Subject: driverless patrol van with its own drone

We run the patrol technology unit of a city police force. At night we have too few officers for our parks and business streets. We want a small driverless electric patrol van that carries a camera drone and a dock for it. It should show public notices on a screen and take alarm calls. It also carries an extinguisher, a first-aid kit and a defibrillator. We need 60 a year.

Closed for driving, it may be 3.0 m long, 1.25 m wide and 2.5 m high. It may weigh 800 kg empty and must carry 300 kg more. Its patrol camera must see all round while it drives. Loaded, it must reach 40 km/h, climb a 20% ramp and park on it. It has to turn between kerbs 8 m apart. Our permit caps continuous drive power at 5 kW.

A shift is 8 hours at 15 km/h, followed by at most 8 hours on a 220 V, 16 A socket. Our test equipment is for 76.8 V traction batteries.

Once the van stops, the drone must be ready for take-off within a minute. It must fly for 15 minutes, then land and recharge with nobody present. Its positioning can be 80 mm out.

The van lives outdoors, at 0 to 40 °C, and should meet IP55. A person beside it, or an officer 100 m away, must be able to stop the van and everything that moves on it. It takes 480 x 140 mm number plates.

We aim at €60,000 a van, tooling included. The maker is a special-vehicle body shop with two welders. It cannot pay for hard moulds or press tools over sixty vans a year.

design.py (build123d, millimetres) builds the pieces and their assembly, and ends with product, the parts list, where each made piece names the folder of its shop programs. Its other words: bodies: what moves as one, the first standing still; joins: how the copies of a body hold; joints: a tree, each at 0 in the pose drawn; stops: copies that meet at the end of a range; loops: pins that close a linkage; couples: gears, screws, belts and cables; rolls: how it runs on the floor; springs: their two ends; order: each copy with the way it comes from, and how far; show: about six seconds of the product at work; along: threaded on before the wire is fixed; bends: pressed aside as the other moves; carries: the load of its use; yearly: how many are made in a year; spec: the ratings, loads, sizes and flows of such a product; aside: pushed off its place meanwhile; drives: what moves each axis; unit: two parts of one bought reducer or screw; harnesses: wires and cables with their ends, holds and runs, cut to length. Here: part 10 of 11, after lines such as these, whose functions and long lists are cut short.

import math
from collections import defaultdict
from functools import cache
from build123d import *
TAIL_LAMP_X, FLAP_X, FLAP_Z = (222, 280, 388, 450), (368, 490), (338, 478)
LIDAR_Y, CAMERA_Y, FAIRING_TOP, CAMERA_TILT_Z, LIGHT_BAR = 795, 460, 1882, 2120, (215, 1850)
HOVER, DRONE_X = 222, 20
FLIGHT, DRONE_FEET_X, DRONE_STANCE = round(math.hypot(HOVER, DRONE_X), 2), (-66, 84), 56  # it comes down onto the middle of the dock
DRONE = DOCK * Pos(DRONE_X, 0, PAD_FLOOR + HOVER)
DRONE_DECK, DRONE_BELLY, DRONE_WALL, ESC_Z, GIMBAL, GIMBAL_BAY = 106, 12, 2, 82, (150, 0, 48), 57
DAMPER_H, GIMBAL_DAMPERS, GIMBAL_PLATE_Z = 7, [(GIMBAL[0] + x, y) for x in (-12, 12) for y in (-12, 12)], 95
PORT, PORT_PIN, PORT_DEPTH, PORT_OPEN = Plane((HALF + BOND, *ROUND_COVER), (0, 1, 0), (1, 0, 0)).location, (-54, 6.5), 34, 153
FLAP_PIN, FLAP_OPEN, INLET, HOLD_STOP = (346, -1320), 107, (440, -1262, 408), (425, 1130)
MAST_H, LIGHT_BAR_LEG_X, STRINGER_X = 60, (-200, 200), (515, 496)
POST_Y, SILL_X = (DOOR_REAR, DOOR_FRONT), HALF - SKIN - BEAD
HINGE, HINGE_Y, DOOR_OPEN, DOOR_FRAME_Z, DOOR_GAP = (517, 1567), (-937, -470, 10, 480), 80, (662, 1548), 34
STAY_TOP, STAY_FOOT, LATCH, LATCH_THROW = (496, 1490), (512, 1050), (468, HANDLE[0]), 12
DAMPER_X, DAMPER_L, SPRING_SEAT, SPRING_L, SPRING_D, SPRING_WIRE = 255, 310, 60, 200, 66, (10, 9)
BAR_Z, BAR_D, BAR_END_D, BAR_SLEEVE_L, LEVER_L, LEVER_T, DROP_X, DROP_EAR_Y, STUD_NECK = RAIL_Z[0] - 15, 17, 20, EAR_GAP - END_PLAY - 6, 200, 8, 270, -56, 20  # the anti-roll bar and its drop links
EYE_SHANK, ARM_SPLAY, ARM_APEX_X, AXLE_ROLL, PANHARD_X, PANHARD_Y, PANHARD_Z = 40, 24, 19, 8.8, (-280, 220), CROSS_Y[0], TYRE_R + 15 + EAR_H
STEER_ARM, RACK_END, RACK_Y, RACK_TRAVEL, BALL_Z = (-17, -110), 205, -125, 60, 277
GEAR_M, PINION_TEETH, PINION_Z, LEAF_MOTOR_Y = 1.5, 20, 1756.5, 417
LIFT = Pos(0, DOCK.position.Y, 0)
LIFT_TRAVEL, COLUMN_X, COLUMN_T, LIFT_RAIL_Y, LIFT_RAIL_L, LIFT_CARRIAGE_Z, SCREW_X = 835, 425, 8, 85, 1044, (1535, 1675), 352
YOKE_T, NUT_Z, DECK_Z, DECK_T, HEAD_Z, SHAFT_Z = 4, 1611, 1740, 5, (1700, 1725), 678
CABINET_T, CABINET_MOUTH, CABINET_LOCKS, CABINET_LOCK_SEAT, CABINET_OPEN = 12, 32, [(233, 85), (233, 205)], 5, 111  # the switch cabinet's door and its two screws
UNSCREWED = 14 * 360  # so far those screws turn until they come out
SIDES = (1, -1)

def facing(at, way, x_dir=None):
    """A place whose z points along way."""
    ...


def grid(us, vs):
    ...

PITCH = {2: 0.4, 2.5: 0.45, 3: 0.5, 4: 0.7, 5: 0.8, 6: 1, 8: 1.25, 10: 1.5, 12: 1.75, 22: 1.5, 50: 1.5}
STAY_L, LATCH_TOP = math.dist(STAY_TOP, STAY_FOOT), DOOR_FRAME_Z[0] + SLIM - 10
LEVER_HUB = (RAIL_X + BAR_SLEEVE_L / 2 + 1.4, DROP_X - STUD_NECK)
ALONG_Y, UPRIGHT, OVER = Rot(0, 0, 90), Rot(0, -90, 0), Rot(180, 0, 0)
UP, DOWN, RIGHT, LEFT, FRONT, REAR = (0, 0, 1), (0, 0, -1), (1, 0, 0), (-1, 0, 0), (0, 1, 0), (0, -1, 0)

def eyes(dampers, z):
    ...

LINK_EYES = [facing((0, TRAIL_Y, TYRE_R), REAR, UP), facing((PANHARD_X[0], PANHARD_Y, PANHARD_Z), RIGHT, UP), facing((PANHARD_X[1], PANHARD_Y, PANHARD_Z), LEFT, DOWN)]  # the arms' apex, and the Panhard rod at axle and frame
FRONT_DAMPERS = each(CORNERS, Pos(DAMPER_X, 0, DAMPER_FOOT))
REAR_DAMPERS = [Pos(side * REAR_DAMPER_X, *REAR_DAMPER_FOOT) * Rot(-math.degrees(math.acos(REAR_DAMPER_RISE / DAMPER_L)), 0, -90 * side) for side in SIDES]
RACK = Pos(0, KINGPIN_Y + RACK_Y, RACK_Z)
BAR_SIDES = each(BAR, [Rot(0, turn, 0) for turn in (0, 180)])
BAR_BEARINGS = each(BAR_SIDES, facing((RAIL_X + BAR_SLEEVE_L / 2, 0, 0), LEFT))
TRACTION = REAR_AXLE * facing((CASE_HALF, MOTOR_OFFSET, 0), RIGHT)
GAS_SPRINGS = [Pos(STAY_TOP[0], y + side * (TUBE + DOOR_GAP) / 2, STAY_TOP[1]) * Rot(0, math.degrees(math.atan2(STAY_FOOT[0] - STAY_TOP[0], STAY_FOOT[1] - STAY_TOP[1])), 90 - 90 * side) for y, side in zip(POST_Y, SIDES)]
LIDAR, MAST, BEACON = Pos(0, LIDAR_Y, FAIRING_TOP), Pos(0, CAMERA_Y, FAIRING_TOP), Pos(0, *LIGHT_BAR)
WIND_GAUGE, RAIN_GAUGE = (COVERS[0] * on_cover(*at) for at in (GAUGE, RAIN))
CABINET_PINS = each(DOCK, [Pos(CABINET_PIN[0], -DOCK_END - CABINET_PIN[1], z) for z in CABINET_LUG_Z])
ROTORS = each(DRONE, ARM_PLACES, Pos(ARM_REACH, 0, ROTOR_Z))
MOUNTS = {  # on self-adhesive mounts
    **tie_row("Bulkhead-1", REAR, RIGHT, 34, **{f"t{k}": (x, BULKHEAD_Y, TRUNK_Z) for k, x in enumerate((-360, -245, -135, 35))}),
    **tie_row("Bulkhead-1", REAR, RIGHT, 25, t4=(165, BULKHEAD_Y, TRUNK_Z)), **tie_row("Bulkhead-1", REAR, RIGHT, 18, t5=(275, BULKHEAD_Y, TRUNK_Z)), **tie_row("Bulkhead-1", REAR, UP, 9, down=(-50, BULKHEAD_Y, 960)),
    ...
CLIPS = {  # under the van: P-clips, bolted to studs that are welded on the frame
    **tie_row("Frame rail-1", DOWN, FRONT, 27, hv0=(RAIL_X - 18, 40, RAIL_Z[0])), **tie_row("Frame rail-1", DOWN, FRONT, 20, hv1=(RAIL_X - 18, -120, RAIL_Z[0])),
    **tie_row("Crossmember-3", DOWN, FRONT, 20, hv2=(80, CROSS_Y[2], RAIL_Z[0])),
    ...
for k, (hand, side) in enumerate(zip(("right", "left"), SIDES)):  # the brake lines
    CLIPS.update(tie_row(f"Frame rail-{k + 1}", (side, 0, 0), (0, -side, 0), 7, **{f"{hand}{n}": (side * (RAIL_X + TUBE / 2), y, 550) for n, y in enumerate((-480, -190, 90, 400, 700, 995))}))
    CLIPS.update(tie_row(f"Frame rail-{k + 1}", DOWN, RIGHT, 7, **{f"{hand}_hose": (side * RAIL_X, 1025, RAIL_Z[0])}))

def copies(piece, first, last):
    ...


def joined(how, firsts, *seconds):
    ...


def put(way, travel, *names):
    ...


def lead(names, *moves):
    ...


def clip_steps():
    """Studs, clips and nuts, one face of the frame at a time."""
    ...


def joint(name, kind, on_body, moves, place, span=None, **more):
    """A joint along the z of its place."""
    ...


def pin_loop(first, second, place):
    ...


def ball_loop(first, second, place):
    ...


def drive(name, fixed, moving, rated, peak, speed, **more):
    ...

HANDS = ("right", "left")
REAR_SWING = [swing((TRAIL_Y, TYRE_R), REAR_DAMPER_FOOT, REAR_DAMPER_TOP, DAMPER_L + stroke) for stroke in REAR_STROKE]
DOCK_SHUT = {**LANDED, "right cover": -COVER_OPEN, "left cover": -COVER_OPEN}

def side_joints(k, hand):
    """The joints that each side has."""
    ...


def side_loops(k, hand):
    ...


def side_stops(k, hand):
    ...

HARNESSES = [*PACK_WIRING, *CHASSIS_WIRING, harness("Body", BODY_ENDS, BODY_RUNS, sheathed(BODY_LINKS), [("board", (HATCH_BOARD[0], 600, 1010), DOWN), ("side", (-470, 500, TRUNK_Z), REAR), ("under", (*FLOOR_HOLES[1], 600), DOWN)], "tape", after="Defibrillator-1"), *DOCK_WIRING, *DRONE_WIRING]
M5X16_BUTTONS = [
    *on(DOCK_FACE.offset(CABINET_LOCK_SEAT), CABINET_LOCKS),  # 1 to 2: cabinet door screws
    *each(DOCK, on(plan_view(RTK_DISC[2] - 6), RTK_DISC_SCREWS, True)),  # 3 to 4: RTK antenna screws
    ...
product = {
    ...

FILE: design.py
    # Steel is MAG-welded and aluminium TIG-welded. Every screw that ends in a tapped hole, rivet nut or clinch nut is set with medium thread lock; the pole screws have spring washers.
    # Glue is epoxy in the drone, and elsewhere a bead of elastic polyurethane 2 to 3 thick, which is drawn BOND thick
    # The drone's battery snaps in by its own latch, which is not drawn
    # Rivet nuts are drawn without the bulge that setting raises, and body mounts without their steel sleeves
    "joins": [
        *[join for k in (1, 2) for join in ([f"Arm end plate-{k}", f"Trailing arm-{k}", "weld"], [f"Short sleeve-{k + 4}", f"Frame rail-{k}", "weld"], [f"Ear-{k + 16}", f"Upper wishbone-{k}", "weld"],
                                            [f"Bar bush-{k}", f"Short sleeve-{k + 4}", "press"], [f"Anti-roll lever-{k}", "Anti-roll bar-1", "press"])],
        ["Crossmember-1", "Frame rail-1", "weld"], ["Crossmember-1", "Frame rail-2", "weld"], ["Crossmember-2", "Frame rail-1", "weld"], ["Crossmember-2", "Frame rail-2", "weld"],
        ["Crossmember-3", "Frame rail-1", "weld"], ["Crossmember-3", "Frame rail-2", "weld"], ["Crossmember-4", "Frame rail-1", "weld"], ["Crossmember-4", "Frame rail-2", "weld"],
        ["Crossmember-5", "Frame rail-1", "weld"], ["Crossmember-5", "Frame rail-2", "weld"], ["Rail sleeve-1", "Frame rail-2", "weld"], ["Rail sleeve-2", "Frame rail-2", "weld"],
        ["Rail sleeve-3", "Frame rail-2", "weld"], ["Rail sleeve-4", "Frame rail-2", "weld"], ["Rail sleeve-5", "Frame rail-1", "weld"], ["Rail sleeve-6", "Frame rail-1", "weld"],
        ["Rail sleeve-7", "Frame rail-1", "weld"], ["Rail sleeve-8", "Frame rail-1", "weld"], ["Battery hanger-1", "Frame rail-1", "weld"],
        ["Battery hanger-2", "Frame rail-1", "weld"], ["Battery hanger-3", "Frame rail-2", "weld"], ["Battery hanger-4", "Frame rail-2", "weld"],
        ["Battery runner-1", "Battery hanger-2", "weld"], ["Battery runner-1", "Battery hanger-4", "weld"], ["Battery runner-2", "Battery hanger-1", "weld"],
        ["Battery runner-2", "Battery hanger-3", "weld"], ["Subframe plate-1", "Frame rail-1", "weld"], ["Subframe plate-1", "Frame rail-2", "weld"],
        ["Subframe plate-2", "Frame rail-1", "weld"], ["Subframe plate-2", "Frame rail-2", "weld"], ["Outrigger-1", "Frame rail-1", "weld"], ["Outrigger-2", "Frame rail-2", "weld"],
        ["Spring tower-1", "Frame rail-1", "weld"], ["Spring tower-2", "Frame rail-1", "weld"], ["Spring tower-3", "Frame rail-2", "weld"], ["Spring tower-4", "Frame rail-2", "weld"], ["Ear-1", "Outrigger-1", "weld"],
        ["Ear-2", "Outrigger-1", "weld"], ["Ear-3", "Outrigger-2", "weld"], ["Ear-4", "Outrigger-2", "weld"],
        ["Ear-9", "Lower wishbone-1", "weld"],
        ["Ear-10", "Lower wishbone-1", "weld"], ["Ear-11", "Lower wishbone-2", "weld"], ["Ear-12", "Lower wishbone-2", "weld"], ["Ear-13", "Axle tube-1", "weld"],
        ["Ear-14", "Axle tube-1", "weld"], ["Ear-15", "Axle tube-2", "weld"], ["Ear-16", "Axle tube-2", "weld"],
        ["Long sleeve-1", "Lower wishbone-1", "weld"], ["Long sleeve-2", "Upper wishbone-1", "weld"],
        ["Long sleeve-3", "Lower wishbone-2", "weld"], ["Long sleeve-4", "Upper wishbone-2", "weld"], ["Short sleeve-1", "Lower wishbone-1", "weld"],
        ["Short sleeve-2", "Upper wishbone-1", "weld"], ["Short sleeve-3", "Lower wishbone-2", "weld"], ["Short sleeve-4", "Upper wishbone-2", "weld"],
        ["Upright cheek-1", "Kingpin sleeve-1", "weld"],
        ["Upright cheek-2", "Kingpin sleeve-1", "weld"], ["Upright cheek-3", "Kingpin sleeve-2", "weld"], ["Upright cheek-4", "Kingpin sleeve-2", "weld"],
        ["Pivot bush-1", "Long sleeve-1", "press"], ["Pivot bush-2", "Long sleeve-1", "press"], ["Pivot bush-3", "Long sleeve-2", "press"], ["Pivot bush-4", "Long sleeve-2", "press"],
        ["Pivot bush-5", "Long sleeve-3", "press"], ["Pivot bush-6", "Long sleeve-3", "press"], ["Pivot bush-7", "Long sleeve-4", "press"], ["Pivot bush-8", "Long sleeve-4", "press"],
        ["Pivot bush-9", "Short sleeve-1", "press"], ["Pivot bush-10", "Short sleeve-1", "press"], ["Pivot bush-11", "Short sleeve-2", "press"],
        ["Pivot bush-12", "Short sleeve-2", "press"], ["Pivot bush-13", "Short sleeve-3", "press"], ["Pivot bush-14", "Short sleeve-3", "press"],
        ["Pivot bush-15", "Short sleeve-4", "press"], ["Pivot bush-16", "Short sleeve-4", "press"],
        ["Kingpin bush-1", "Kingpin sleeve-1", "press"], ["Kingpin bush-2", "Kingpin sleeve-1", "press"], ["Kingpin bush-3", "Kingpin sleeve-2", "press"],
        ["Kingpin bush-4", "Kingpin sleeve-2", "press"], ["Hub plate-1", "Knuckle lug-1", "weld"], ["Hub plate-1", "Steering arm-1", "weld"], ["Hub plate-2", "Knuckle lug-2", "weld"],
        ["Hub plate-2", "Steering arm-2", "weld"], ["Hub plate-3", "Axle tube-1", "weld"], ["Hub plate-4", "Axle tube-2", "weld"], ["Axle flange-1", "Axle tube-1", "weld"],
        ["Axle flange-2", "Axle tube-2", "weld"], ["Trailing arm-1", "Axle tube-1", "weld"], ["Trailing arm-2", "Axle tube-2", "weld"],
        ["Half shaft-1", "Hub-3", "press"],
        ["Half shaft-2", "Hub-4", "press"], ["Input pinion-1", "Traction rotor-1", "press"], ["Tyre-1", "Wheel-1", "press"], ["Tyre-2", "Wheel-2", "press"],
        ["Tyre-3", "Wheel-3", "press"], ["Tyre-4", "Wheel-4", "press"], ["Clinch nut-1", "Battery tray-1", "press"], ["Clinch nut-2", "Battery tray-1", "press"],
        ["Clinch nut-3", "Battery tray-1", "press"], ["Clinch nut-4", "Battery tray-1", "press"],
        ["Tray rib-1", "Battery tray-1", "weld"], ["Tray rib-2", "Battery tray-1", "weld"], ["Tray rib-3", "Battery tray-1", "weld"], ["Tray rib-4", "Battery tray-1", "weld"],
        ["Lid gasket-1", "Battery lid-1", "glue"], ["Joist-1", "Sill-1", "weld"], ["Joist-1", "Sill-2", "weld"], ["Joist-2", "Sill-1", "weld"], ["Joist-2", "Sill-2", "weld"],
        ["Joist-3", "Sill-1", "weld"], ["Joist-3", "Sill-2", "weld"], ["Joist-4", "Sill-1", "weld"], ["Joist-4", "Sill-2", "weld"], ["Joist-5", "Sill-1", "weld"],
        ["Joist-5", "Sill-2", "weld"], ["Floor-1", "Sill-1", "weld"], ["Floor-1", "Sill-2", "weld"], ["Joist sleeve-1", "Joist-1", "weld"], ["Joist sleeve-2", "Joist-2", "weld"],
        ["Joist sleeve-3", "Joist-4", "weld"], ["Joist sleeve-4", "Joist-5", "weld"], ["Joist sleeve-5", "Joist-1", "weld"], ["Joist sleeve-6", "Joist-2", "weld"],
        ["Joist sleeve-7", "Joist-4", "weld"], ["Joist sleeve-8", "Joist-5", "weld"], ["Post-1", "Sill-1", "weld"], ["Post-1", "Right cant rail-1", "weld"],
        ["Post-2", "Sill-2", "weld"], ["Post-2", "Left cant rail-1", "weld"], ["Post-3", "Sill-1", "weld"], ["Post-3", "Right cant rail-1", "weld"], ["Post-4", "Sill-2", "weld"],
        ["Post-4", "Left cant rail-1", "weld"], ["Roof bow-1", "Right cant rail-1", "weld"], ["Roof bow-1", "Left cant rail-1", "weld"], ["Roof bow-2", "Right cant rail-1", "weld"],
        ["Roof bow-2", "Left cant rail-1", "weld"], ["Roof bow-3", "Right cant rail-1", "weld"], ["Roof bow-3", "Left cant rail-1", "weld"], ["Roof prop-1", "Roof bow-2", "weld"],
        ["Roof prop-1", "Roof bow-3", "weld"], ["Roof prop-2", "Roof bow-2", "weld"], ["Roof prop-2", "Roof bow-3", "weld"], ["Nose beam-1", "Joist-5", "weld"],
        ["Brow beam-1", "Roof bow-3", "weld"], ["Upright-1", "Nose beam-1", "weld"], ["Upright-1", "Brow beam-1", "weld"], ["Upright-2", "Joist-1", "weld"],
        ["Upright-2", "Roof bow-1", "weld"], ["Header former-1", "Upright-1", "weld"], ["Nose stay-1", "Nose beam-1", "weld"], ["Nose stay-2", "Nose stay-1", "weld"],
        ["Tail stay-3", "Joist-1", "weld"], ["Tail stay-4", "Joist-1", "weld"], ["Tail stay-1", "Tail stay-3", "weld"], ["Tail stay-2", "Tail stay-4", "weld"],
        ["Rear bumper pad-1", "Tail stay-1", "weld"], ["Rear bumper pad-1", "Tail stay-2", "weld"], ["Skirt hanger-1", "Sill-1", "weld"], ["Skirt hanger-2", "Sill-1", "weld"],
        ["Skirt hanger-3", "Sill-2", "weld"], ["Skirt hanger-4", "Sill-2", "weld"], ["Screen stringer-1", "Post-2", "weld"], ["Screen stringer-1", "Post-4", "weld"],
        ["Screen stringer-2", "Post-2", "weld"], ["Screen stringer-2", "Post-4", "weld"], ["Bulkhead-1", "Floor-1", "weld"], ["Bulkhead-1", "Roof bow-3", "weld"],
        ["Wheel house-1", "Sill-1", "weld"], ["Wheel house-1", "Wheel house beam-1", "weld"], ["Wheel house-2", "Sill-1", "weld"], ["Wheel house-3", "Sill-2", "weld"],
        ["Wheel house-3", "Wheel house beam-2", "weld"], ["Wheel house-4", "Sill-2", "weld"], ["Wheel house beam-1", "Joist-5", "weld"], ["Wheel house beam-2", "Joist-5", "weld"],
        ["Lift bearer-1", "Roof bow-1", "weld"], ["Lift bearer-1", "Roof bow-2", "weld"], ["Lift bearer-2", "Roof bow-1", "weld"], ["Lift bearer-2", "Roof bow-2", "weld"],
        ["Lift foot-1", "Floor-1", "weld"], ["Lift foot-2", "Floor-1", "weld"],
        ["Rescue rack-1", "Floor-1", "weld"], ["Extinguisher-1", "Floor-1", "rests"], ["First aid case-1", "Floor-1", "rests"], ["Defibrillator-1", "Floor-1", "rests"],
        *joined("glue", "Long bead-5", "Tail former-1", "Rear eaves band-1"), ["Tail former-1", "Roof bow-1", "weld"],
        ["Header panel-1", "Header former-1", "glue"],
        ["Fascia-1", "Right quarter panel-1", "glue"], ["Fascia-1", "Left quarter panel-1", "glue"], ["Fascia-1", "Header panel-1", "glue"],
        *joined("glue", copies("Short bead", 18, 20), "Bumper former-1", "Front bumper-1"), ["Bumper lip-1", "Front bumper-1", "glue"], ["Tow cap-1", "Bumper lip-1", "glue"],

        ["Charge pocket-1", "Rear bumper-1", "glue"], ["Flap hinge-1", "Charge flap-1", "glue"],
        *joined("glue", copies("Short bead", 13, 14), "Band former-1", "Sensor band-1"), ["Band former-1", "Brow beam-1", "weld"],
        ["Fairing doubler-1", "Sensor fairing-1", "glue"], ["Roof doubler-1", "Roof cap-1", "glue"], ["Roof doubler-2", "Roof cap-1", "glue"],
        ["Bumper former-1", "Nose stay-1", "weld"], ["Panel plug-1", "Rear panel-1", "glue"],
        ["Reversing lens-1", "Tail lamp-1", "glue"], ["Reversing lens-2", "Tail lamp-2", "glue"], ["Indicator lens-1", "Tail lamp-1", "glue"],
        ["Indicator lens-2", "Tail lamp-2", "glue"], ["Brake lamp-1", "Rear eaves band-1", "glue"], ["Reflector-1", "Rear bumper-1", "glue"],
        ["Number plate-1", "Rear bumper-1", "glue"], ["Number plate-2", "Front bumper-1", "glue"], ["Surround camera-1", "Lamp band-1", "glue"],
        ["Surround camera-2", "Lamp band-1", "glue"], ["Surround camera-3", "Sensor band-1", "glue"], ["Surround camera-4", "Sensor band-1", "glue"],
        ["Surround camera-5", "Sensor band-1", "glue"], ["Surround camera-6", "Sensor band-1", "glue"], ["Right lamp bezel-1", "Fascia-1", "glue"],
        ["Left lamp bezel-1", "Fascia-1", "glue"], ["Front sign-1", "Fascia-1", "glue"],
        ["Screen-1", "Screen panel-1", "glue"], ["Call box-1", "Screen panel-1", "glue"], ["Rub strip-1", "Door skin-1", "glue"], ["Rub strip-2", "Screen panel-1", "glue"],
        ["Rub strip end-1", "Right quarter panel-1", "glue"], ["Rub strip end-2", "Left quarter panel-1", "glue"], ["Side marker-1", "Rub strip end-1", "glue"],
        ["Side marker-2", "Rub strip end-2", "glue"],
        ["Blind spot lidar-1", "Sensor band-1", "glue"], ["Lidar shade-1", "Lidar-1", "glue"],
        ["Red beacon lens-1", "Light bar-1", "glue"], ["Blue beacon lens-1", "Light bar-1", "glue"],
        ["Door rib-1", "Door rail-1", "weld"], ["Door rib-1", "Door rail-2", "weld"], ["Door rib-2", "Door rail-1", "weld"], ["Door rib-2", "Door rail-2", "weld"],
        ["Door rail-1", "Door stile-1", "weld"], ["Door rail-1", "Door stile-2", "weld"], ["Door rail-2", "Door stile-1", "weld"], ["Door rail-2", "Door stile-2", "weld"],
        ["Striker-1", "Door rail-1", "weld"], ["Door handle-1", "Door skin-1", "glue"], ["Door seal-1", "Post-1", "glue"], ["Door seal-1", "Post-3", "glue"],
        ["Door seal-1", "Sill-1", "glue"], ["Door seal-1", "Right cant rail-1", "glue"], ["Hinge strap-1", "Door rail-2", "weld"], ["Hinge strap-2", "Door rail-2", "weld"],
        ["Hinge strap-3", "Door rail-2", "weld"], ["Hinge strap-4", "Door rail-2", "weld"], ["Crush sleeve-1", "Post-1", "weld"], ["Crush sleeve-2", "Post-3", "weld"],
        ["Crush sleeve-3", "Door stile-1", "weld"], ["Crush sleeve-4", "Door stile-2", "weld"], ["Clinch stud M5-4", "Dock service panel-1", "press"],
        ["Rivet nut-93", "Battery tray-1", "crimp"],
        ["Rivet nut-94", "Battery tray-1", "crimp"], ["Rivet nut-95", "Battery tray-1", "crimp"], ["Rivet nut-96", "Battery tray-1", "crimp"], ["Rivet nut-3", "Skirt hanger-1", "crimp"],
        ["Rivet nut-4", "Skirt hanger-1", "crimp"], ["Rivet nut-5", "Skirt hanger-2", "crimp"], ["Rivet nut-6", "Skirt hanger-2", "crimp"],
        ["Rivet nut-7", "Skirt hanger-3", "crimp"], ["Rivet nut-8", "Skirt hanger-3", "crimp"], ["Rivet nut-9", "Skirt hanger-4", "crimp"],
        ["Rivet nut-10", "Skirt hanger-4", "crimp"], ["Rivet nut-11", "Right cant rail-1", "crimp"], ["Rivet nut-12", "Right cant rail-1", "crimp"],
        ["Rivet nut-13", "Right cant rail-1", "crimp"], ["Rivet nut-14", "Right cant rail-1", "crimp"], ["Rivet nut-15", "Right cant rail-1", "crimp"],
        ["Rivet nut-16", "Right cant rail-1", "crimp"], ["Rivet nut-17", "Right cant rail-1", "crimp"], ["Rivet nut-18", "Right cant rail-1", "crimp"],
        ["Rivet nut-19", "Floor-1", "crimp"], ["Rivet nut-20", "Floor-1", "crimp"], ["Rivet nut-21", "Bulkhead-1", "crimp"], ["Rivet nut-22", "Bulkhead-1", "crimp"],
        ["Rivet nut-23", "Bulkhead-1", "crimp"], ["Rivet nut-24", "Bulkhead-1", "crimp"], ["Rivet nut-25", "Bulkhead-1", "crimp"], ["Rivet nut-26", "Bulkhead-1", "crimp"],
        ["Rivet nut-27", "Bulkhead-1", "crimp"], ["Rivet nut-28", "Bulkhead-1", "crimp"], ["Rivet nut-29", "Bulkhead-1", "crimp"], ["Rivet nut-30", "Bulkhead-1", "crimp"],
        ["Rivet nut-31", "Floor-1", "crimp"], ["Rivet nut-32", "Floor-1", "crimp"], ["Rivet nut-33", "Floor-1", "crimp"], ["Rivet nut-34", "Floor-1", "crimp"],
        ["Rivet nut-35", "Floor-1", "crimp"], ["Rivet nut-36", "Floor-1", "crimp"], ["Rivet nut-37", "Floor-1", "crimp"], ["Rivet nut-38", "Floor-1", "crimp"],
        ["Rivet nut-39", "Floor-1", "crimp"], ["Rivet nut-40", "Floor-1", "crimp"], ["Rivet nut-41", "Floor-1", "crimp"], ["Rivet nut-42", "Floor-1", "crimp"],
        ["Rivet nut-43", "Floor-1", "crimp"], ["Rivet nut-44", "Floor-1", "crimp"], ["Rivet nut-45", "Floor-1", "crimp"], ["Rivet nut-46", "Floor-1", "crimp"],
        ["Rivet nut-47", "Floor-1", "crimp"], ["Rivet nut-48", "Floor-1", "crimp"], ["Rivet nut-49", "Floor-1", "crimp"], ["Rivet nut-50", "Floor-1", "crimp"],
        ["Rivet nut-51", "Dock tub-1", "crimp"], ["Rivet nut-52", "Dock tub-1", "crimp"], ["Rivet nut-53", "Dock tub-1", "crimp"], ["Rivet nut-54", "Dock tub-1", "crimp"],
        ["Rivet nut-55", "Dock tub-1", "crimp"], ["Rivet nut-56", "Dock tub-1", "crimp"], ["Rivet nut-57", "Dock tub-1", "crimp"], ["Rivet nut-58", "Dock tub-1", "crimp"],
        ["Rivet nut-59", "Dock tub-1", "crimp"], ["Rivet nut-60", "Dock tub-1", "crimp"], ["Rivet nut-61", "Dock tub-1", "crimp"], ["Rivet nut-62", "Dock tub-1", "crimp"],
        ["Rivet nut-63", "Dock tub-1", "crimp"], ["Rivet nut-64", "Dock tub-1", "crimp"], ["Rivet nut-65", "Dock tub-1", "crimp"], ["Rivet nut-66", "Dock tub-1", "crimp"],
        ["Rivet nut-67", "Dock tub-1", "crimp"], ["Rivet nut-68", "Dock tub-1", "crimp"], ["Rivet nut-69", "Dock tub-1", "crimp"], ["Rivet nut-70", "Dock tub-1", "crimp"],
        *joined("crimp", copies("Rivet nut", 71, 74), "Dock tub-1"), *joined("crimp", copies("Rivet nut", 75, 76), "Dock service panel-1"),
        ["Curb end-1", "Roof bow-1", "weld"], ["Curb end-1", "Curb side-1", "weld"], ["Curb end-1", "Curb side-2", "weld"], ["Curb end-2", "Roof bow-2", "weld"],
        ["Curb end-2", "Curb side-1", "weld"], ["Curb end-2", "Curb side-2", "weld"], ["Curb side-1", "Lift bearer-1", "weld"], ["Curb side-2", "Lift bearer-2", "weld"],
        ["Curb seal-1", "Curb end-1", "glue"], ["Curb seal-1", "Curb end-2", "glue"], ["Curb seal-1", "Curb side-1", "glue"], ["Curb seal-1", "Curb side-2", "glue"],
        ["Carriage leg-1", "Carriage seat-1", "weld"], ["Carriage leg-2", "Carriage seat-2", "weld"], ["Carriage leg-3", "Carriage seat-3", "weld"],
        ["Carriage leg-4", "Carriage seat-4", "weld"], ["Leaf rib-1", "Roof leaf-1", "weld"], ["Leaf rib-2", "Roof leaf-1", "weld"], ["Leaf rib-3", "Roof leaf-2", "weld"],
        ["Leaf rib-4", "Roof leaf-2", "weld"], ["Leaf seal-1", "Roof leaf-1", "glue"], ["Leaf seal-2", "Roof leaf-2", "glue"], ["Leaf motor plate-1", "Curb side-1", "weld"],
        ["Leaf motor plate-2", "Curb side-2", "weld"], ["Drive pin-13", "Leaf pinion-1", "press"], ["Drive pin-13", "Leaf motor shaft-1", "press"],
        ["Drive pin-14", "Leaf pinion-2", "press"], ["Drive pin-14", "Leaf motor shaft-2", "press"], ["Bearing outer-1", "Screw head block-1", "press"],
        ["Bearing outer-2", "Screw head block-2", "press"], ["Drive pin-1", "Coupling-1", "press"], ["Drive pin-1", "Lift motor shaft-1", "press"],
        ["Drive pin-2", "Coupling-1", "press"], ["Drive pin-2", "Line shaft-1", "press"], ["Drive pin-3", "Coupling-2", "press"], ["Drive pin-3", "Line shaft-1", "press"],
        ["Drive pin-4", "Coupling-2", "press"], ["Drive pin-4", "Bevel shaft-3", "press"], ["Drive pin-5", "Coupling-3", "press"],
        ["Drive pin-5", "Lift motor shaft-1", "press"], ["Drive pin-6", "Coupling-3", "press"], ["Drive pin-6", "Line shaft-2", "press"],
        ["Drive pin-7", "Coupling-4", "press"], ["Drive pin-7", "Line shaft-2", "press"], ["Drive pin-8", "Coupling-4", "press"], ["Drive pin-8", "Bevel shaft-4", "press"],
        ["Drive pin-9", "Coupling-5", "press"], ["Drive pin-9", "Lead screw-1", "press"], ["Drive pin-10", "Coupling-5", "press"],
        ["Drive pin-10", "Bevel shaft-1", "press"], ["Drive pin-11", "Coupling-6", "press"], ["Drive pin-11", "Left-hand lead screw-1", "press"],
        ["Drive pin-12", "Coupling-6", "press"], ["Drive pin-12", "Bevel shaft-2", "press"], ["Dock grille-1", "Dock tub-1", "glue"], ["Dock grille-2", "Dock tub-1", "glue"],
        ["Charging coil-1", "Landing pad-1", "glue"], ["Cover bush-1", "Cover bearing block-1", "press"], ["Cover bush-2", "Cover bearing block-2", "press"],
        ["Cover bush-3", "Cover bearing block-3", "press"], ["Cover bush-4", "Cover bearing block-4", "press"], ["Cover arm-1", "Cover carrier-1", "weld"],
        ["Cover arm-2", "Cover carrier-1", "weld"], ["Cover arm-3", "Cover carrier-2", "weld"], ["Cover arm-4", "Cover carrier-2", "weld"], ["Cover pin-1", "Cover shaft-1", "press"],
        ["Cover pin-1", "Cover arm-2", "press"], ["Cover pin-2", "Cover shaft-1", "press"], ["Cover pin-2", "Cover motor output-1", "press"], ["Cover pin-3", "Cover shaft-1", "press"],
        ["Cover pin-3", "Cover arm-1", "press"], ["Cover pin-4", "Cover shaft-2", "press"], ["Cover pin-4", "Cover arm-4", "press"], ["Cover pin-5", "Cover shaft-2", "press"],
        ["Cover pin-5", "Cover motor output-2", "press"], ["Cover pin-6", "Cover shaft-2", "press"], ["Cover pin-6", "Cover arm-3", "press"],
        *joined("glue", copies("Cover bead", 1, 2), "Cover carrier-1", "Right cover-1"), *joined("glue", copies("Cover bead", 3, 4), "Cover carrier-2", "Left cover-1"), ["Ridge seal-1", "Right cover-1", "glue"],
        ["Drone arm-1", "Drone frame-1", "glue"], ["Drone arm-2", "Drone frame-1", "glue"], ["Drone arm-3", "Drone frame-1", "glue"],
        ["Drone arm-4", "Drone frame-1", "glue"], ["Drone battery-1", "Drone frame-1", "snap"], ["Flight controller-1", "Drone frame-1", "glue"],
        ["Drone antenna-1", "Drone top shell-1", "glue"], ["Charge receiver-1", "Drone belly cover-1", "glue"], ["Drone eye-1", "Drone frame-1", "glue"],
        ["Drone eye-2", "Drone frame-1", "glue"], ["Drone eye-3", "Drone frame-1", "glue"], ["Drone eye-4", "Drone frame-1", "glue"],
        *joined("weld", ["Crossmember-6", "Crash beam-1"], *copies("Frame rail", 1, 2)), *joined("weld", copies("Subframe web", 1, 2), *copies("Subframe plate", 1, 2), "Crossmember-6"),
        *joined("weld", copies("Subframe strut", 1, 2), "Subframe plate-2", "Crossmember-4"), *joined("weld", "Pivot beam-1", "Battery hanger-2", "Battery hanger-4", *copies("Ear", 5, 6)),
        *joined("weld", copies("Panhard bracket", 1, 2), "Crossmember-1"), *joined("weld", "Panhard arm-1", "Axle tube-2", *copies("Ear", 7, 8)),
        ["Apex plate-1", "Link eye-1", "weld"], *joined("weld", "Panhard rod-1", *copies("Link eye", 2, 3)),
        *joined("weld", copies("Long ledge", 1, 2) + copies("Short ledge", 1, 2), "Battery tray-1"),
        *joined("weld", copies("Weld stud", 30, 31), "Frame rail-1"), *joined("weld", copies("Weld stud", 32, 33), "Frame rail-2"),
        *[[f"Weld stud-{k + 1}", copy, "weld"] for k, (copy, _, _) in enumerate(CLIPS.values())], *[[f"Tie mount-{k + 1}", copy, "glue"] for k, (copy, _, _) in enumerate(MOUNTS.values())],
        *joined("glue", "Post bead-1", "Post-1", "Rear panel-1", "Lamp band-1"), *joined("glue", "Post bead-2", "Post-3", "Right quarter panel-1"), *joined("glue", "Post bead-3", "Post-2", "Rear panel-1", "Lamp band-1"),
        *joined("glue", "Post bead-4", "Post-2", "Screen panel-1"), *joined("glue", "Post bead-5", "Post-4", "Screen panel-1"), *joined("glue", "Post bead-6", "Post-4", "Left quarter panel-1"),
        *joined("glue", "Sill bead-1", "Sill-1", "Right sill panel-1"), *joined("glue", "Sill bead-2", "Sill-2", "Left sill panel-1"),
        *[pair for k in range(4) for pair in joined("glue", f"Short bead-{k + 5}", f"Skirt hanger-{k + 1}", f"{HANDS[k // 2].title()} sill panel-1") + joined("glue", f"Short bead-{k + 1}", f"Skirt bracket-{k + 1}", f"Skirt-{k // 2 + 1}")],
        *[pair for k in (1, 2) for pair in joined("glue", f"Long bead-{k + 5}", f"Roof prop-{k}", "Roof cap-1") + joined("glue", copies("Short bead", 2 * k + 7, 2 * k + 8), f"Roof prop-{k}", "Brow-1") + joined("glue", f"Eaves bead-{k}", f"{HANDS[k - 1].title()} cant rail-1", "Roof cap-1", "Brow-1")],
        *[pair for k in (1, 2, 3) for pair in joined("glue", f"Long bead-{k}", f"Rear panel rib-{k}", "Rear panel-1")], *joined("glue", "Long bead-4", "Rear bumper pad-1", "Rear bumper-1"),
        *joined("glue", copies("Short bead", 15, 17), "Nose stay-2", "Front bumper-1"), *joined("glue", "Door bead-1", "Door skin-1", *copies("Door stile", 1, 2), *copies("Door rail", 1, 2), *copies("Door rib", 1, 2)),
        *joined("glue", "Eaves seal-1", "Screen panel-1", "Left cant rail-1"), *joined("glue", "Roof seam-1", "Roof cap-1", "Brow-1"),
        *joined("weld", "Bumper bow-1", "Nose stay-1", "Wheel house-1", "Wheel house-3"), *joined("glue", "Bow bead-1", "Bumper bow-1", "Front bumper-1"),
        *joined("weld", copies("Stand leg", 1, 4), "Stand base-1", "Fairing doubler-1"), *joined("weld", "Stand bearer-1", *copies("Roof prop", 1, 2)), ["Stand bearer-2", "Roof bow-3", "weld"],
        *joined("weld", ["Camera bar-1", *copies("Lidar lug", 1, 2)], "Band former-1"), *joined("glue", copies("Surround camera", 3, 6), "Camera bar-1"), *joined("glue", copies("Surround camera", 7, 10), "Sensor band-1"),
        ["Fairing seal-1", "Sensor fairing-1", "glue"], *joined("glue", ["Roof antenna-1", "Roof antenna-2"], "Roof cap-1"),
        *joined("glue", "Curb fillet-1", "Roof cap-1", *copies("Curb end", 1, 2), *copies("Curb side", 1, 2)), ["Switch plate-1", "Curb side-1", "weld"], ["Switch plate-2", "Curb side-2", "weld"],
        *joined("weld", copies("Leaf flag", 1, 2), "Roof leaf-1"), *joined("weld", copies("Leaf flag", 3, 4), "Roof leaf-2"),
        ["Pad drain-1", "Landing pad-1", "glue"], ["Air duct-1", "Dock cooler-1", "glue"], ["Cooler shroud-1", "Dock cooler-1", "glue"],
        *joined("crimp", copies("Rivet nut", 77, 80), "Bulkhead-1"), *joined("crimp", copies("Rivet nut", 81, 82), "Dock tub-1"),
        *joined("glue", copies("Cover lens", 1, 2), "Right cover-1"), *joined("glue", copies("Cover lens", 3, 4), "Left cover-1"),
        *joined("glue", copies("Pad seal", 1, 2), "Landing pad-1"), *joined("glue", copies("Plate lamp", 1, 2), "Rear bumper-1"),
        *joined("crimp", copies("Rivet nut", 1, 2), "Controller shelf-1"),
        ["Current sensor-1", "Battery module-1", "glue"],
        *joined("weld", copies("Crush sleeve", 5, 6), "Screen stringer-1"), *joined("weld", copies("Crush sleeve", 7, 8), "Screen stringer-2"),
        ["Seam strap-1", "Roof cap-1", "glue"],
        *joined("crimp", copies("Rivet nut", 83, 88), "Bulkhead-1"), *joined("crimp", copies("Rivet nut", 89, 92), "Floor-1"), *joined("press", copies("Fan nut", 1, 4), "Bulkhead-1"),
        ["Cover lip-1", "Right cover-1", "glue"], ["Cover lip-2", "Left cover-1", "glue"], *joined("glue", copies("Side seal", 1, 2), "Landing pad-1"),
        ["Dock window-1", "Window frame-1", "glue"], ["Cabinet seal-1", "Dock service panel-1", "glue"], *joined("press", copies("Cover pin", 7, 8), "Breaker box-1"),
        ["Fairing panel-1", "Sensor fairing-1", "glue"], ["Drip rail-1", "Right cant rail-1", "glue"], ["Drip rail-2", "Left cant rail-1", "glue"],
        *joined("press", copies("Clinch stud M5", 1, 2), "Floor-1"), ["Clinch stud M5-3", "Dock tub-1", "press"], *joined("press", copies("Clinch stud M5", 5, 8), "Dock service panel-1"),
        *joined("glue", copies("Drone eye", 5, 6), "Drone top shell-1"), *joined("snap", copies("Gimbal damper", 1, 4), "Drone frame-1", "Gimbal mount-1"),
    ],
    "joints": [
        joint("rear suspension", "ball", "chassis", "rear axle", Pos(LINK_EYES[0].position), {"tilt": [-end for end in REAR_SWING[::-1]], "lean": [-AXLE_ROLL, AXLE_ROLL]}),
        joint("panhard rod", "ball", "chassis", "panhard rod", LINK_EYES[2]),
        joint("steering", "slide", "chassis", "rack", RACK * facing((0, 0, 0), RIGHT), [-RACK_TRAVEL, RACK_TRAVEL]),
        joint("steering pinion", "hinge", "chassis", "steering pinion", RACK * Pos(-30, -21)),
        joint("traction rotor", "hinge", "rear axle", "traction rotor", TRACTION * Pos(0, 0, 100) * OVER),
        # The controller keeps the sequence that "after" gives, and runs lift and leaves only while the door's bolt reports shut
        joint("lift", "slide", "chassis", "lift", LIFT * Pos(0, 0, NUT_Z), [-LIFT_TRAVEL, 0], after=DOCK_SHUT),
        joint("line shaft", "hinge", "chassis", "line shaft", LIFT * facing((0, 0, SHAFT_Z), RIGHT)),
        joint("anti-roll bar", "hinge", "chassis", "right bar lever", BAR_BEARINGS[0] * Pos(0, 0, BAR_SLEEVE_L / 2)),
        joint("bar twist", "hinge", "right bar lever", "left bar lever", BAR_SIDES[1] * facing((sum(LEVER_HUB) / 2, 0, 0), RIGHT), [-17, 17], flexes="Anti-roll bar-1"),
        *side_joints(0, "right"), *side_joints(1, "left"),
        joint("latch", "slide", "chassis", "latch bolt", Pos(*LATCH, LATCH_TOP), [-LATCH_THROW, 0]),
        joint("door", "hinge", "chassis", "door", facing((HINGE[0], sum(POST_Y) / 2, HINGE[1]), REAR), [0, DOOR_OPEN], after={"latch": -LATCH_THROW}, holds_by=["Gas spring tube-1", "Gas spring rod-1"]),
        *[step for end, at in zip(("rear", "front"), GAS_SPRINGS) for step in (
            joint(f"{end} stay", "hinge", "chassis", f"{end} stay", eyes(at, 0)[0]), joint(f"{end} stay rod", "slide", f"{end} stay", f"{end} stay rod", at * Pos(0, 0, 200)))],
        joint("charge flap", "hinge", "chassis", "charge flap", Pos(*FLAP_PIN, sum(FLAP_Z) / 2) * OVER, [0, FLAP_OPEN], holds_by=["Flap washer-1", "Flap hinge-1"]),
        joint("port lid", "hinge", "chassis", "port lid", PORT * facing((PORT_PIN[0], 0, PORT_PIN[1]), REAR), [0, PORT_OPEN], holds_by=["Port flange-1", "Port lid-1"]),
        joint("camera pan", "hinge", "chassis", "camera fork", MAST * Pos(0, 0, MAST_H + 80)),
        joint("camera tilt", "hinge", "camera fork", "camera head", facing((0, CAMERA_Y, CAMERA_TILT_Z), RIGHT), [-15, 90]),
        joint("wind cups", "hinge", "right cover", "wind cups", WIND_GAUGE * Pos(0, 0, 95)),
        *[joint(f"{which} cabinet screw", "screw", "lift", f"{which} cabinet screw", at, [0, UNSCREWED], pitch=PITCH[5], comes_out=True) for which, at in zip(("lower", "upper"), M5X16_BUTTONS)],
        joint("cabinet door", "hinge", "lift", "cabinet door", CABINET_PINS[0] * OVER, [0, CABINET_OPEN], after={"lower cabinet screw": UNSCREWED, "upper cabinet screw": UNSCREWED}, holds_by="hand"),
        joint("flight", "slide", "lift", "drone", DRONE * facing((0, 0, 0), (DRONE_X, 0, HOVER)), [-FLIGHT, 400], loose=True),  # it flies freely
        *[joint(f"rotor {k + 1}", "hinge", "drone", f"rotor {k + 1}", at * Pos(0, 0, 12)) for k, at in enumerate(ROTORS)],
        joint("gimbal yaw", "hinge", "drone", "gimbal yaw arm", DRONE * Pos(*GIMBAL[:2], GIMBAL_PLATE_Z + 2), [-60, 60]),
        joint("gimbal roll", "hinge", "gimbal yaw arm", "gimbal yoke", DRONE * Pos(GIMBAL) * facing((-46, 0, 0), RIGHT), [-47, 47]),
        joint("gimbal tilt", "hinge", "gimbal yoke", "gimbal camera", DRONE * facing(GIMBAL, REAR), [-90, 90]),
    ],
    "loops": [ball_loop("panhard rod", "rear axle", LINK_EYES[1]), *side_loops(0, "right"), *side_loops(1, "left"), *[pin_loop(f"{end} stay rod", "door", at) for end, at in zip(("rear", "front"), eyes(GAS_SPRINGS, STAY_L))]],
    "stops": [
        *side_stops(0, "right"), *side_stops(1, "left"),
        *[{"joint": "rear suspension.tilt", "at": -end, "between": ["Rear damper rod-1", "Rear damper-1"]} for end in REAR_SWING],
        *[{"joint": "steering", "at": side * RACK_TRAVEL, "between": ["Rack bar-1", "Rack housing-1"]} for side in SIDES],
        *[{"joint": "latch", "at": end, "between": ["Latch bolt-1", "Latch body-1"]} for end in (-LATCH_THROW, 0)],
        {"joint": "door", "at": DOOR_OPEN, "between": ["Gas spring rod-1", "Gas spring tube-1"]},
        {"joint": "lift", "at": -LIFT_TRAVEL, "between": ["Lift carriage-1", "Rubber stop-9"]}, {"joint": "lift", "at": 0, "between": ["Lift carriage-2", "Rubber stop-10"]},
    ],
    "couples": [
        {"follows": "traction rotor", "drive": "rear right wheel", "ratio": 10, "between": ["Input pinion-1", "Half shaft-1"], "unit": True},
        {"follows": "rear left wheel", "drive": "traction rotor", "ratio": 0.1, "between": ["Half shaft-2", "Input pinion-1"], "unit": True},  # straight ahead; in a bend the differential lets the wheels differ
        {"follows": "steering pinion", "drive": "steering", "ratio": -6.4, "between": ["Steering pinion-1", "Rack bar-1"], "unit": True},
        # The bevel boxes face each other, so their outputs turn opposite ways: the right screw has a right-hand thread and the left one a left-hand thread
        {"follows": "right lead screw", "drive": "lift", "ratio": -90, "between": ["Lead screw-1", "Lead nut-1"], "unit": True},
        {"follows": "line shaft", "drive": "right lead screw", "ratio": 1, "between": ["Bevel shaft-3", "Bevel shaft-1"], "unit": True},
        {"follows": "left lead screw", "drive": "line shaft", "ratio": -1, "between": ["Bevel shaft-2", "Bevel shaft-4"], "unit": True},
        {"follows": "left lead screw", "drive": "lift", "ratio": 90, "between": ["Left-hand lead screw-1", "Left-hand lead nut-1"], "unit": True, "left": True},
        *[{"follows": f"{hand} leaf pinion", "drive": f"{hand} leaf", "ratio": 360 / (math.pi * GEAR_M * PINION_TEETH), "between": [f"Leaf pinion-{k + 1}", f"Leaf rack-{k + 1}"]} for k, hand in enumerate(HANDS)],
    ],
    # As drawn the springs carry half the payload; the van stands 17 higher empty and 15 lower full
    "springs": [{"copy": f"{end.title()} spring-{k + 1}", "from": [f"{hand} {end} damper", (dampers[k] * Pos(0, 0, SPRING_SEAT)).position], "to": [f"{hand} {end} damper rod", (dampers[k] * Pos(0, 0, SPRING_SEAT + SPRING_L)).position]}
                for end, dampers in (("front", FRONT_DAMPERS), ("rear", REAR_DAMPERS)) for k, hand in enumerate(HANDS)],
    "bends": [["Ridge seal-1", "Left cover-1"]],
    "rolls": {"along": FRONT, "wheels": [[f"{end} {hand} wheel", f"Tyre-{k + 1}"] for k, (end, hand) in enumerate(grid(("front", "rear"), HANDS))]},
    "drives": [
        drive("rear right wheel", "Traction stator-1", "Traction rotor-1", 230, 660, 3100, brake=True),  # the whole axle's torque, which the differential shares between both wheels
        drive("steering", "Rack housing-1", "Steering pinion-1", 2500, 4000, 45),
        drive("lift", "Lift motor-1", "Lift motor shaft-1", 1200, 2000, 25, brake=True),
        *[drive(f"{hand} leaf", f"Leaf motor-{k + 1}", f"Leaf motor shaft-{k + 1}", 100, 120, 40) for k, hand in enumerate(HANDS)],
        *[drive(f"{hand} cover", f"Cover motor-{k + 1}", f"Cover motor output-{k + 1}", 25, 40, 14) for k, hand in enumerate(HANDS)],
        drive("latch", "Latch body-1", "Latch bolt-1", 150, 250, 15),
        drive("camera pan", "Camera base-1", "Camera fork-1", 0.8, 1.5, 60), drive("camera tilt", "Camera fork-1", "Camera head-1", 0.8, 1.5, 60),
        *[drive(f"rotor {k}", f"Rotor stator-{k}", f"Rotor bell-{k}", 0.15, 0.25, 54000) for k in (1, 2, 3, 4)],
        drive("gimbal yaw", "Gimbal mount-1", "Gimbal yaw arm-1", 0.03, 0.06, 100), drive("gimbal roll", "Gimbal yaw arm-1", "Gimbal yoke-1", 0.03, 0.06, 100), drive("gimbal tilt", "Gimbal yoke-1", "Gimbal camera-1", 0.03, 0.06, 100),
    ],
    "carries": [{"on": ["Floor-1"], "newtons": 3500}],
    "harnesses": HARNESSES,
    "order": [
        # The frame
        {"put": ["Frame rail-1"]}, put(UP, 90, *copies("Crossmember", 1, 6)), put(LEFT, 55, "Frame rail-2"), put(FRONT, 50, "Crash beam-1"),
        put(DOWN, 160, *copies("Battery hanger", 1, 4), *copies("Subframe plate", 1, 2), *copies("Panhard bracket", 1, 2)), put(DOWN, 360, *copies("Subframe web", 1, 2), "Pivot beam-1"),
        put(DOWN, 400, *copies("Subframe strut", 1, 2)), put(DOWN, 60, *copies("Battery runner", 1, 2), *copies("Short sleeve", 5, 6)),
        put(RIGHT, 50, *copies("Spring tower", 1, 2)), put(LEFT, 50, *copies("Spring tower", 3, 4)),
        put(UP, 90, *copies("Outrigger", 1, 2), *copies("Rail sleeve", 1, 8)), put(DOWN, 100, *copies("Ear", 1, 6)), put(DOWN, 20, *copies("Weld stud", 30, 33)), *clip_steps(), put(UP, 15, "Tie mount-79"),
        {"group": "motor controller", "steps": [
            {"put": ["Controller shelf-1"]}, put(UP, 20, *copies("Rivet nut", 1, 2)), put(UP, 85, "Motor controller-1"), put(UP, 20, *copies("Button screw M5x12, nylon patch", 91, 92)),
        ]}, put(DOWN, 100, "@motor controller"), put(DOWN, 20, *copies("Lock nut M6", 30, 33)), put(RIGHT, 500, "Rack housing-1", "Rack bar-1", "Steering pinion-1"),
        put(FRONT, 30, *copies("Cap screw M8x20, thread lock", 10, 13)), put(FRONT, 150, "Brake unit-1"), put(REAR, 30, *copies("Cap screw M8x20, thread lock", 14, 15)),
        # Suspension and axles
        put(RIGHT, 40, "Bar bush-1"), put(LEFT, 40, "Bar bush-2"), put(RIGHT, 700, "Anti-roll bar-1"), put(RIGHT, 40, "Anti-roll lever-1"), put(LEFT, 40, "Anti-roll lever-2"),
        {"group": "right upper wishbone", "steps": [
            {"put": ["Upper wishbone-1"]}, put(UP, 65, "Long sleeve-2", "Short sleeve-2", "Ear-17"), put(REAR, 30, "Pivot bush-3", "Pivot bush-11"),
            put(FRONT, 30, "Pivot bush-4", "Pivot bush-12"), put(FRONT, 180, "Long pivot-2", "Short pivot-2"),
            put(REAR, 70, "Drop link-1", "Drop link stud-1", "Drop link stud-3"), put(FRONT, 25, "Lock nut M10-36"),
        ]}, put(RIGHT, 300, "@right upper wishbone"), put(FRONT, 200, "Long pivot bolt-2"), lead(["Lock nut M10-2"], (0, -25, 0), (500, 0, 0)), lead(["Lock nut M10-38"], (-14, 0, 0), (0, -50, 0), (0, 0, -50), (400, 0, 0)),
        {"group": "right front coil-over", "steps": [
            {"put": ["Front damper-1", "Front damper rod-1"]}, put(UP, 280, "Front spring-1"), put(LEFT, 80, "Front spring collar-1"),
        ]}, put(DOWN, 420, "@right front coil-over"), put(FRONT, 75, "Damper bolt-1"), put(REAR, 15, "Lock nut M10-11"),
        {"group": "right lower wishbone", "steps": [
            {"put": ["Lower wishbone-1"]}, put(UP, 65, "Long sleeve-1", "Short sleeve-1", *copies("Ear", 9, 10)), put(REAR, 30, "Pivot bush-1", "Pivot bush-9"),
            put(FRONT, 30, "Pivot bush-2", "Pivot bush-10"), put(FRONT, 180, "Long pivot-1", "Short pivot-1"),
        ]}, put(DOWN, 150, "@right lower wishbone"), put(FRONT, 200, "Long pivot bolt-1", "Damper bolt-5"), lead(["Lock nut M10-1"], (0, -25, 0), (500, 0, 0)),
        lead(["Lock nut M10-15"], (0, -20, 0), (500, 0, 0)),
        {"group": "right upright", "steps": [
            {"put": ["Kingpin sleeve-1"]}, put(UP, 250, *copies("Upright cheek", 1, 2)), put(DOWN, 30, "Kingpin bush-1"), put(UP, 30, "Kingpin bush-2"), put(LEFT, 60, "Grease nipple-1"),
        ]}, put(RIGHT, 120, "@right upright"), put(FRONT, 90, *copies("Short pivot bolt", 1, 2)), put(REAR, 25, *copies("Lock nut M10", 5, 6)),
        {"group": "right knuckle", "steps": [
            {"put": ["Hub plate-1"]}, put(LEFT, 90, "Knuckle lug-1", "Steering arm-1"), put(RIGHT, 95, "Hub housing-1", "Hub-1"), put(LEFT, 35, *copies("Hub bolt, thread lock", 1, 4)),
            put(RIGHT, 100, "Brake disc-1"), put(FRONT, 60, "Caliper-1"), put(LEFT, 35, *copies("Hub bolt, thread lock", 17, 18)),
        ]}, put(RIGHT, 150, "@right knuckle"), put(FRONT, 60, *copies("Kingpin shim", 1, 2)), put(UP, 130, "Kingpin-1"), put(DOWN, 20, "Heavy washer-9"), put(DOWN, 20, "Lock nut M10-9"),
        {"group": "right tie rod", "steps": [
            {"put": ["Ball socket-1", "Ball stud-1"]}, put((0.996, 0.0889, 0), 25, "Tie rod nut-1"), put((0.996, 0.0889, 0), 25, "Tie rod-1"),
            put((0.996, 0.0889, 0), 25, "Outer tie rod nut-1"), put((0.996, 0.0889, 0), 80, "Outer ball socket-1", "Outer ball stud-1"),
        ]}, put(DOWN, 80, "@right tie rod"), put(UP, 15, "Lock nut M10-19"), put(UP, 15, "Lock nut M10-20"),
        {"group": "right rear coil-over", "steps": [
            {"put": ["Rear damper-1", "Rear damper rod-1", "Rear damper ball-1", "Rear damper ball-3"]}, put((0, 0.2519, 0.9677), 280, "Rear spring-1"), put((0, 0.9677, -0.2519), 80, "Rear spring collar-1"),
        ]}, put(DOWN, 100, "@right rear coil-over"), put(RIGHT, 75, "Damper bolt-3"), put(LEFT, 17, "Lock nut M10-13"),
        {"group": "left upper wishbone", "steps": [
            {"put": ["Upper wishbone-2"]}, put(UP, 65, "Long sleeve-4", "Short sleeve-4", "Ear-18"), put(FRONT, 30, "Pivot bush-7", "Pivot bush-15"),
            put(REAR, 30, "Pivot bush-8", "Pivot bush-16"), put(FRONT, 180, "Long pivot-4", "Short pivot-4"),
            put(REAR, 70, "Drop link-2", "Drop link stud-2", "Drop link stud-4"), put(FRONT, 25, "Lock nut M10-37"),
        ]}, put(LEFT, 300, "@left upper wishbone"), put(REAR, 200, "Long pivot bolt-4"), lead(["Lock nut M10-4"], (0, 25, 0), (-500, 0, 0)), lead(["Lock nut M10-39"], (14, 0, 0), (0, -50, 0), (0, 0, -50), (-400, 0, 0)),
        {"group": "left front coil-over", "steps": [
            {"put": ["Front damper-2", "Front damper rod-2"]}, put(UP, 280, "Front spring-2"), put(RIGHT, 80, "Front spring collar-2"),
        ]}, put(DOWN, 420, "@left front coil-over"), put(REAR, 75, "Damper bolt-2"), put(FRONT, 15, "Lock nut M10-12"),
        {"group": "left lower wishbone", "steps": [
            {"put": ["Lower wishbone-2"]}, put(UP, 65, "Long sleeve-3", "Short sleeve-3", *copies("Ear", 11, 12)), put(FRONT, 30, "Pivot bush-5", "Pivot bush-13"),
            put(REAR, 30, "Pivot bush-6", "Pivot bush-14"), put(FRONT, 180, "Long pivot-3", "Short pivot-3"),
        ]}, put(DOWN, 150, "@left lower wishbone"), put(REAR, 200, "Long pivot bolt-3", "Damper bolt-6"), lead(["Lock nut M10-3"], (0, 25, 0), (-500, 0, 0)),
        lead(["Lock nut M10-16"], (0, 20, 0), (-500, 0, 0)),
        {"group": "left upright", "steps": [
            {"put": ["Kingpin sleeve-2"]}, put(UP, 250, *copies("Upright cheek", 3, 4)), put(DOWN, 30, "Kingpin bush-3"), put(UP, 30, "Kingpin bush-4"), put(RIGHT, 60, "Grease nipple-2"),
        ]}, put(LEFT, 120, "@left upright"), put(REAR, 90, *copies("Short pivot bolt", 3, 4)), put(FRONT, 25, *copies("Lock nut M10", 7, 8)),
        {"group": "left knuckle", "steps": [
            {"put": ["Hub plate-2"]}, put(RIGHT, 90, "Knuckle lug-2", "Steering arm-2"), put(LEFT, 95, "Hub housing-2", "Hub-2"), put(RIGHT, 35, *copies("Hub bolt, thread lock", 5, 8)),
            put(LEFT, 100, "Brake disc-2"), put(FRONT, 60, "Caliper-2"), put(RIGHT, 35, *copies("Hub bolt, thread lock", 19, 20)),
        ]}, put(LEFT, 150, "@left knuckle"), put(FRONT, 60, *copies("Kingpin shim", 3, 4)), put(UP, 130, "Kingpin-2"), put(DOWN, 20, "Heavy washer-10"), put(DOWN, 20, "Lock nut M10-10"),
        {"group": "left tie rod", "steps": [
            {"put": ["Ball socket-2", "Ball stud-2"]}, put((-0.996, 0.0889, 0), 25, "Tie rod nut-2"), put((-0.996, 0.0889, 0), 25, "Tie rod-2"),
            put((-0.996, 0.0889, 0), 25, "Outer tie rod nut-2"), put((-0.996, 0.0889, 0), 80, "Outer ball socket-2", "Outer ball stud-2"),
        ]}, put(DOWN, 80, "@left tie rod"), put(UP, 15, "Lock nut M10-21"), put(UP, 15, "Lock nut M10-22"),
        {"group": "left rear coil-over", "steps": [
            {"put": ["Rear damper-2", "Rear damper rod-2", "Rear damper ball-2", "Rear damper ball-4"]}, put((0, 0.2519, 0.9677), 280, "Rear spring-2"), put((0, -0.9677, 0.2519), 80, "Rear spring collar-2"),
        ]}, put(DOWN, 100, "@left rear coil-over"), put(LEFT, 75, "Damper bolt-4"), put(RIGHT, 17, "Lock nut M10-14"),

        {"group": "rear axle", "steps": [
            {"put": ["Transaxle case-1", *copies("Half shaft", 1, 2), "Input pinion-1"]},
            {"group": "right axle half", "steps": [
                {"put": ["Axle tube-1"]}, put(UP, 150, "Axle flange-1", "Hub plate-3", "Trailing arm-1", *copies("Ear", 13, 14)), put(FRONT, 20, "Arm end plate-1"),
            ]}, put(RIGHT, 450, "@right axle half"),
            {"group": "left axle half", "steps": [
                {"put": ["Axle tube-2"]}, put(UP, 150, "Axle flange-2", "Hub plate-4", "Trailing arm-2", *copies("Ear", 15, 16)), put(FRONT, 20, "Arm end plate-2"), put(REAR, 50, "Panhard arm-1"), put(UP, 50, *copies("Ear", 7, 8)),
            ]}, put(LEFT, 450, "@left axle half"), put(RIGHT, 40, *copies("Transaxle bolt, thread lock", 1, 4)), put(LEFT, 40, *copies("Transaxle bolt, thread lock", 5, 8)),
            {"group": "apex", "steps": [{"put": ["Apex plate-1"]}, put(FRONT, 20, "Link eye-1", "Link ball-1")]},
            put(FRONT, 20, "@apex"), put(FRONT, 70, *copies("Heavy washer", 11, 14)), put(FRONT, 90, *copies("Transaxle bolt, thread lock", 9, 12)), put(RIGHT, 60, "Traction stator-1", "Traction rotor-1"),
            put(RIGHT, 35, *copies("Cap screw M8x20, thread lock", 20, 23)), put(RIGHT, 95, "Hub housing-3", "Hub-3"), put(LEFT, 95, "Hub housing-4", "Hub-4"),
            put(LEFT, 35, *copies("Hub bolt, thread lock", 9, 12)), put(RIGHT, 35, *copies("Hub bolt, thread lock", 13, 16)), put(RIGHT, 100, "Brake disc-3"), put(LEFT, 100, "Brake disc-4"),
            put(FRONT, 60, *copies("Caliper", 3, 4)), put(LEFT, 35, *copies("Hub bolt, thread lock", 21, 22)), put(RIGHT, 35, *copies("Hub bolt, thread lock", 23, 24)),
        ]}, put(DOWN, 200, "@rear axle"), put(RIGHT, 75, "Damper bolt-7"), put(LEFT, 75, "Damper bolt-9", "Damper bolt-8"),
        put(LEFT, 15, "Lock nut M10-17"), put(RIGHT, 15, "Lock nut M10-23", "Lock nut M10-18"),
        {"group": "panhard rod", "steps": [
            {"put": ["Panhard rod-1"]}, put(LEFT, 20, "Link eye-2", "Link ball-2"), put(RIGHT, 20, "Link eye-3", "Link ball-3"),
        ]}, put(LEFT, 800, "@panhard rod"), put(REAR, 75, *copies("Damper bolt", 10, 11)), put(FRONT, 20, *copies("Lock nut M10", 24, 25)),
        {"group": "wheel 1", "steps": [
            {"put": ["Wheel-1"]}, put(RIGHT, 200, "Tyre-1"),
        ]}, put(RIGHT, 200, "@wheel 1"),
        {"group": "wheel 2", "steps": [
            {"put": ["Wheel-2"]}, put(LEFT, 200, "Tyre-2"),
        ]}, put(LEFT, 200, "@wheel 2"),
        {"group": "wheel 3", "steps": [
            {"put": ["Wheel-3"]}, put(RIGHT, 200, "Tyre-3"),
        ]}, put(RIGHT, 200, "@wheel 3"),
        {"group": "wheel 4", "steps": [
            {"put": ["Wheel-4"]}, put(LEFT, 200, "Tyre-4"),
        ]}, put(LEFT, 200, "@wheel 4"), put(RIGHT, 35, *copies("Wheel nut", 1, 4), *copies("Wheel nut", 9, 12)),
        put(LEFT, 35, *copies("Wheel nut", 5, 8), *copies("Wheel nut", 13, 16)),
        # The battery
        {"group": "battery", "steps": [
            {"put": ["Battery tray-1"]}, put(DOWN, 30, *copies("Tray rib", 1, 4)), put(UP, 20, *copies("Long ledge", 1, 2)), put(UP, 20, *copies("Short ledge", 1, 2)),
            put(UP, 20, *copies("Clinch nut", 1, 4), *copies("Rivet nut", 93, 96)), put(RIGHT, 45, "Pack socket-1"),
            put(LEFT, 30, *copies("Button screw M4x8, thread lock", 9, 12), "Pack vent-1"), put(RIGHT, 15, "Panel nut M22-7"),
            put(UP, 260, *copies("Rivet nut", 97, 112)), put(UP, 260, *copies("Battery module", 1, 4), "Contactor box-1", "Battery manager-1"),
            put(UP, 260, *copies("Button screw M5x12, nylon patch", 135, 150)), put(UP, 260, *copies("Busbar", 1, 3), *copies("Button screw M5x12, nylon patch", 93, 96)),
            put(FRONT, 15, *copies("Tie mount", 60, 63), "Tie mount-74"), put(UP, 40, *copies("Tie mount", 70, 71), "Current sensor-1"), put(UP, 20, *copies("Pole screw", 1, 8)),
            {"group": "battery lid", "steps": [
                {"put": ["Battery lid-1"]}, put(DOWN, 40, "Lid gasket-1"),
            ]}, put(UP, 40, "@battery lid"), put(UP, 15, *copies("Button screw M5x12, nylon patch", 1, 16)),
        ]}, put(RIGHT, 900, "@battery"), put(DOWN, 20, *copies("Tray washer", 1, 4)), put(DOWN, 20, *copies("Bolt M6x16, thread lock", 1, 4)), put(UP, 45, *copies("Body mount", 1, 8)),
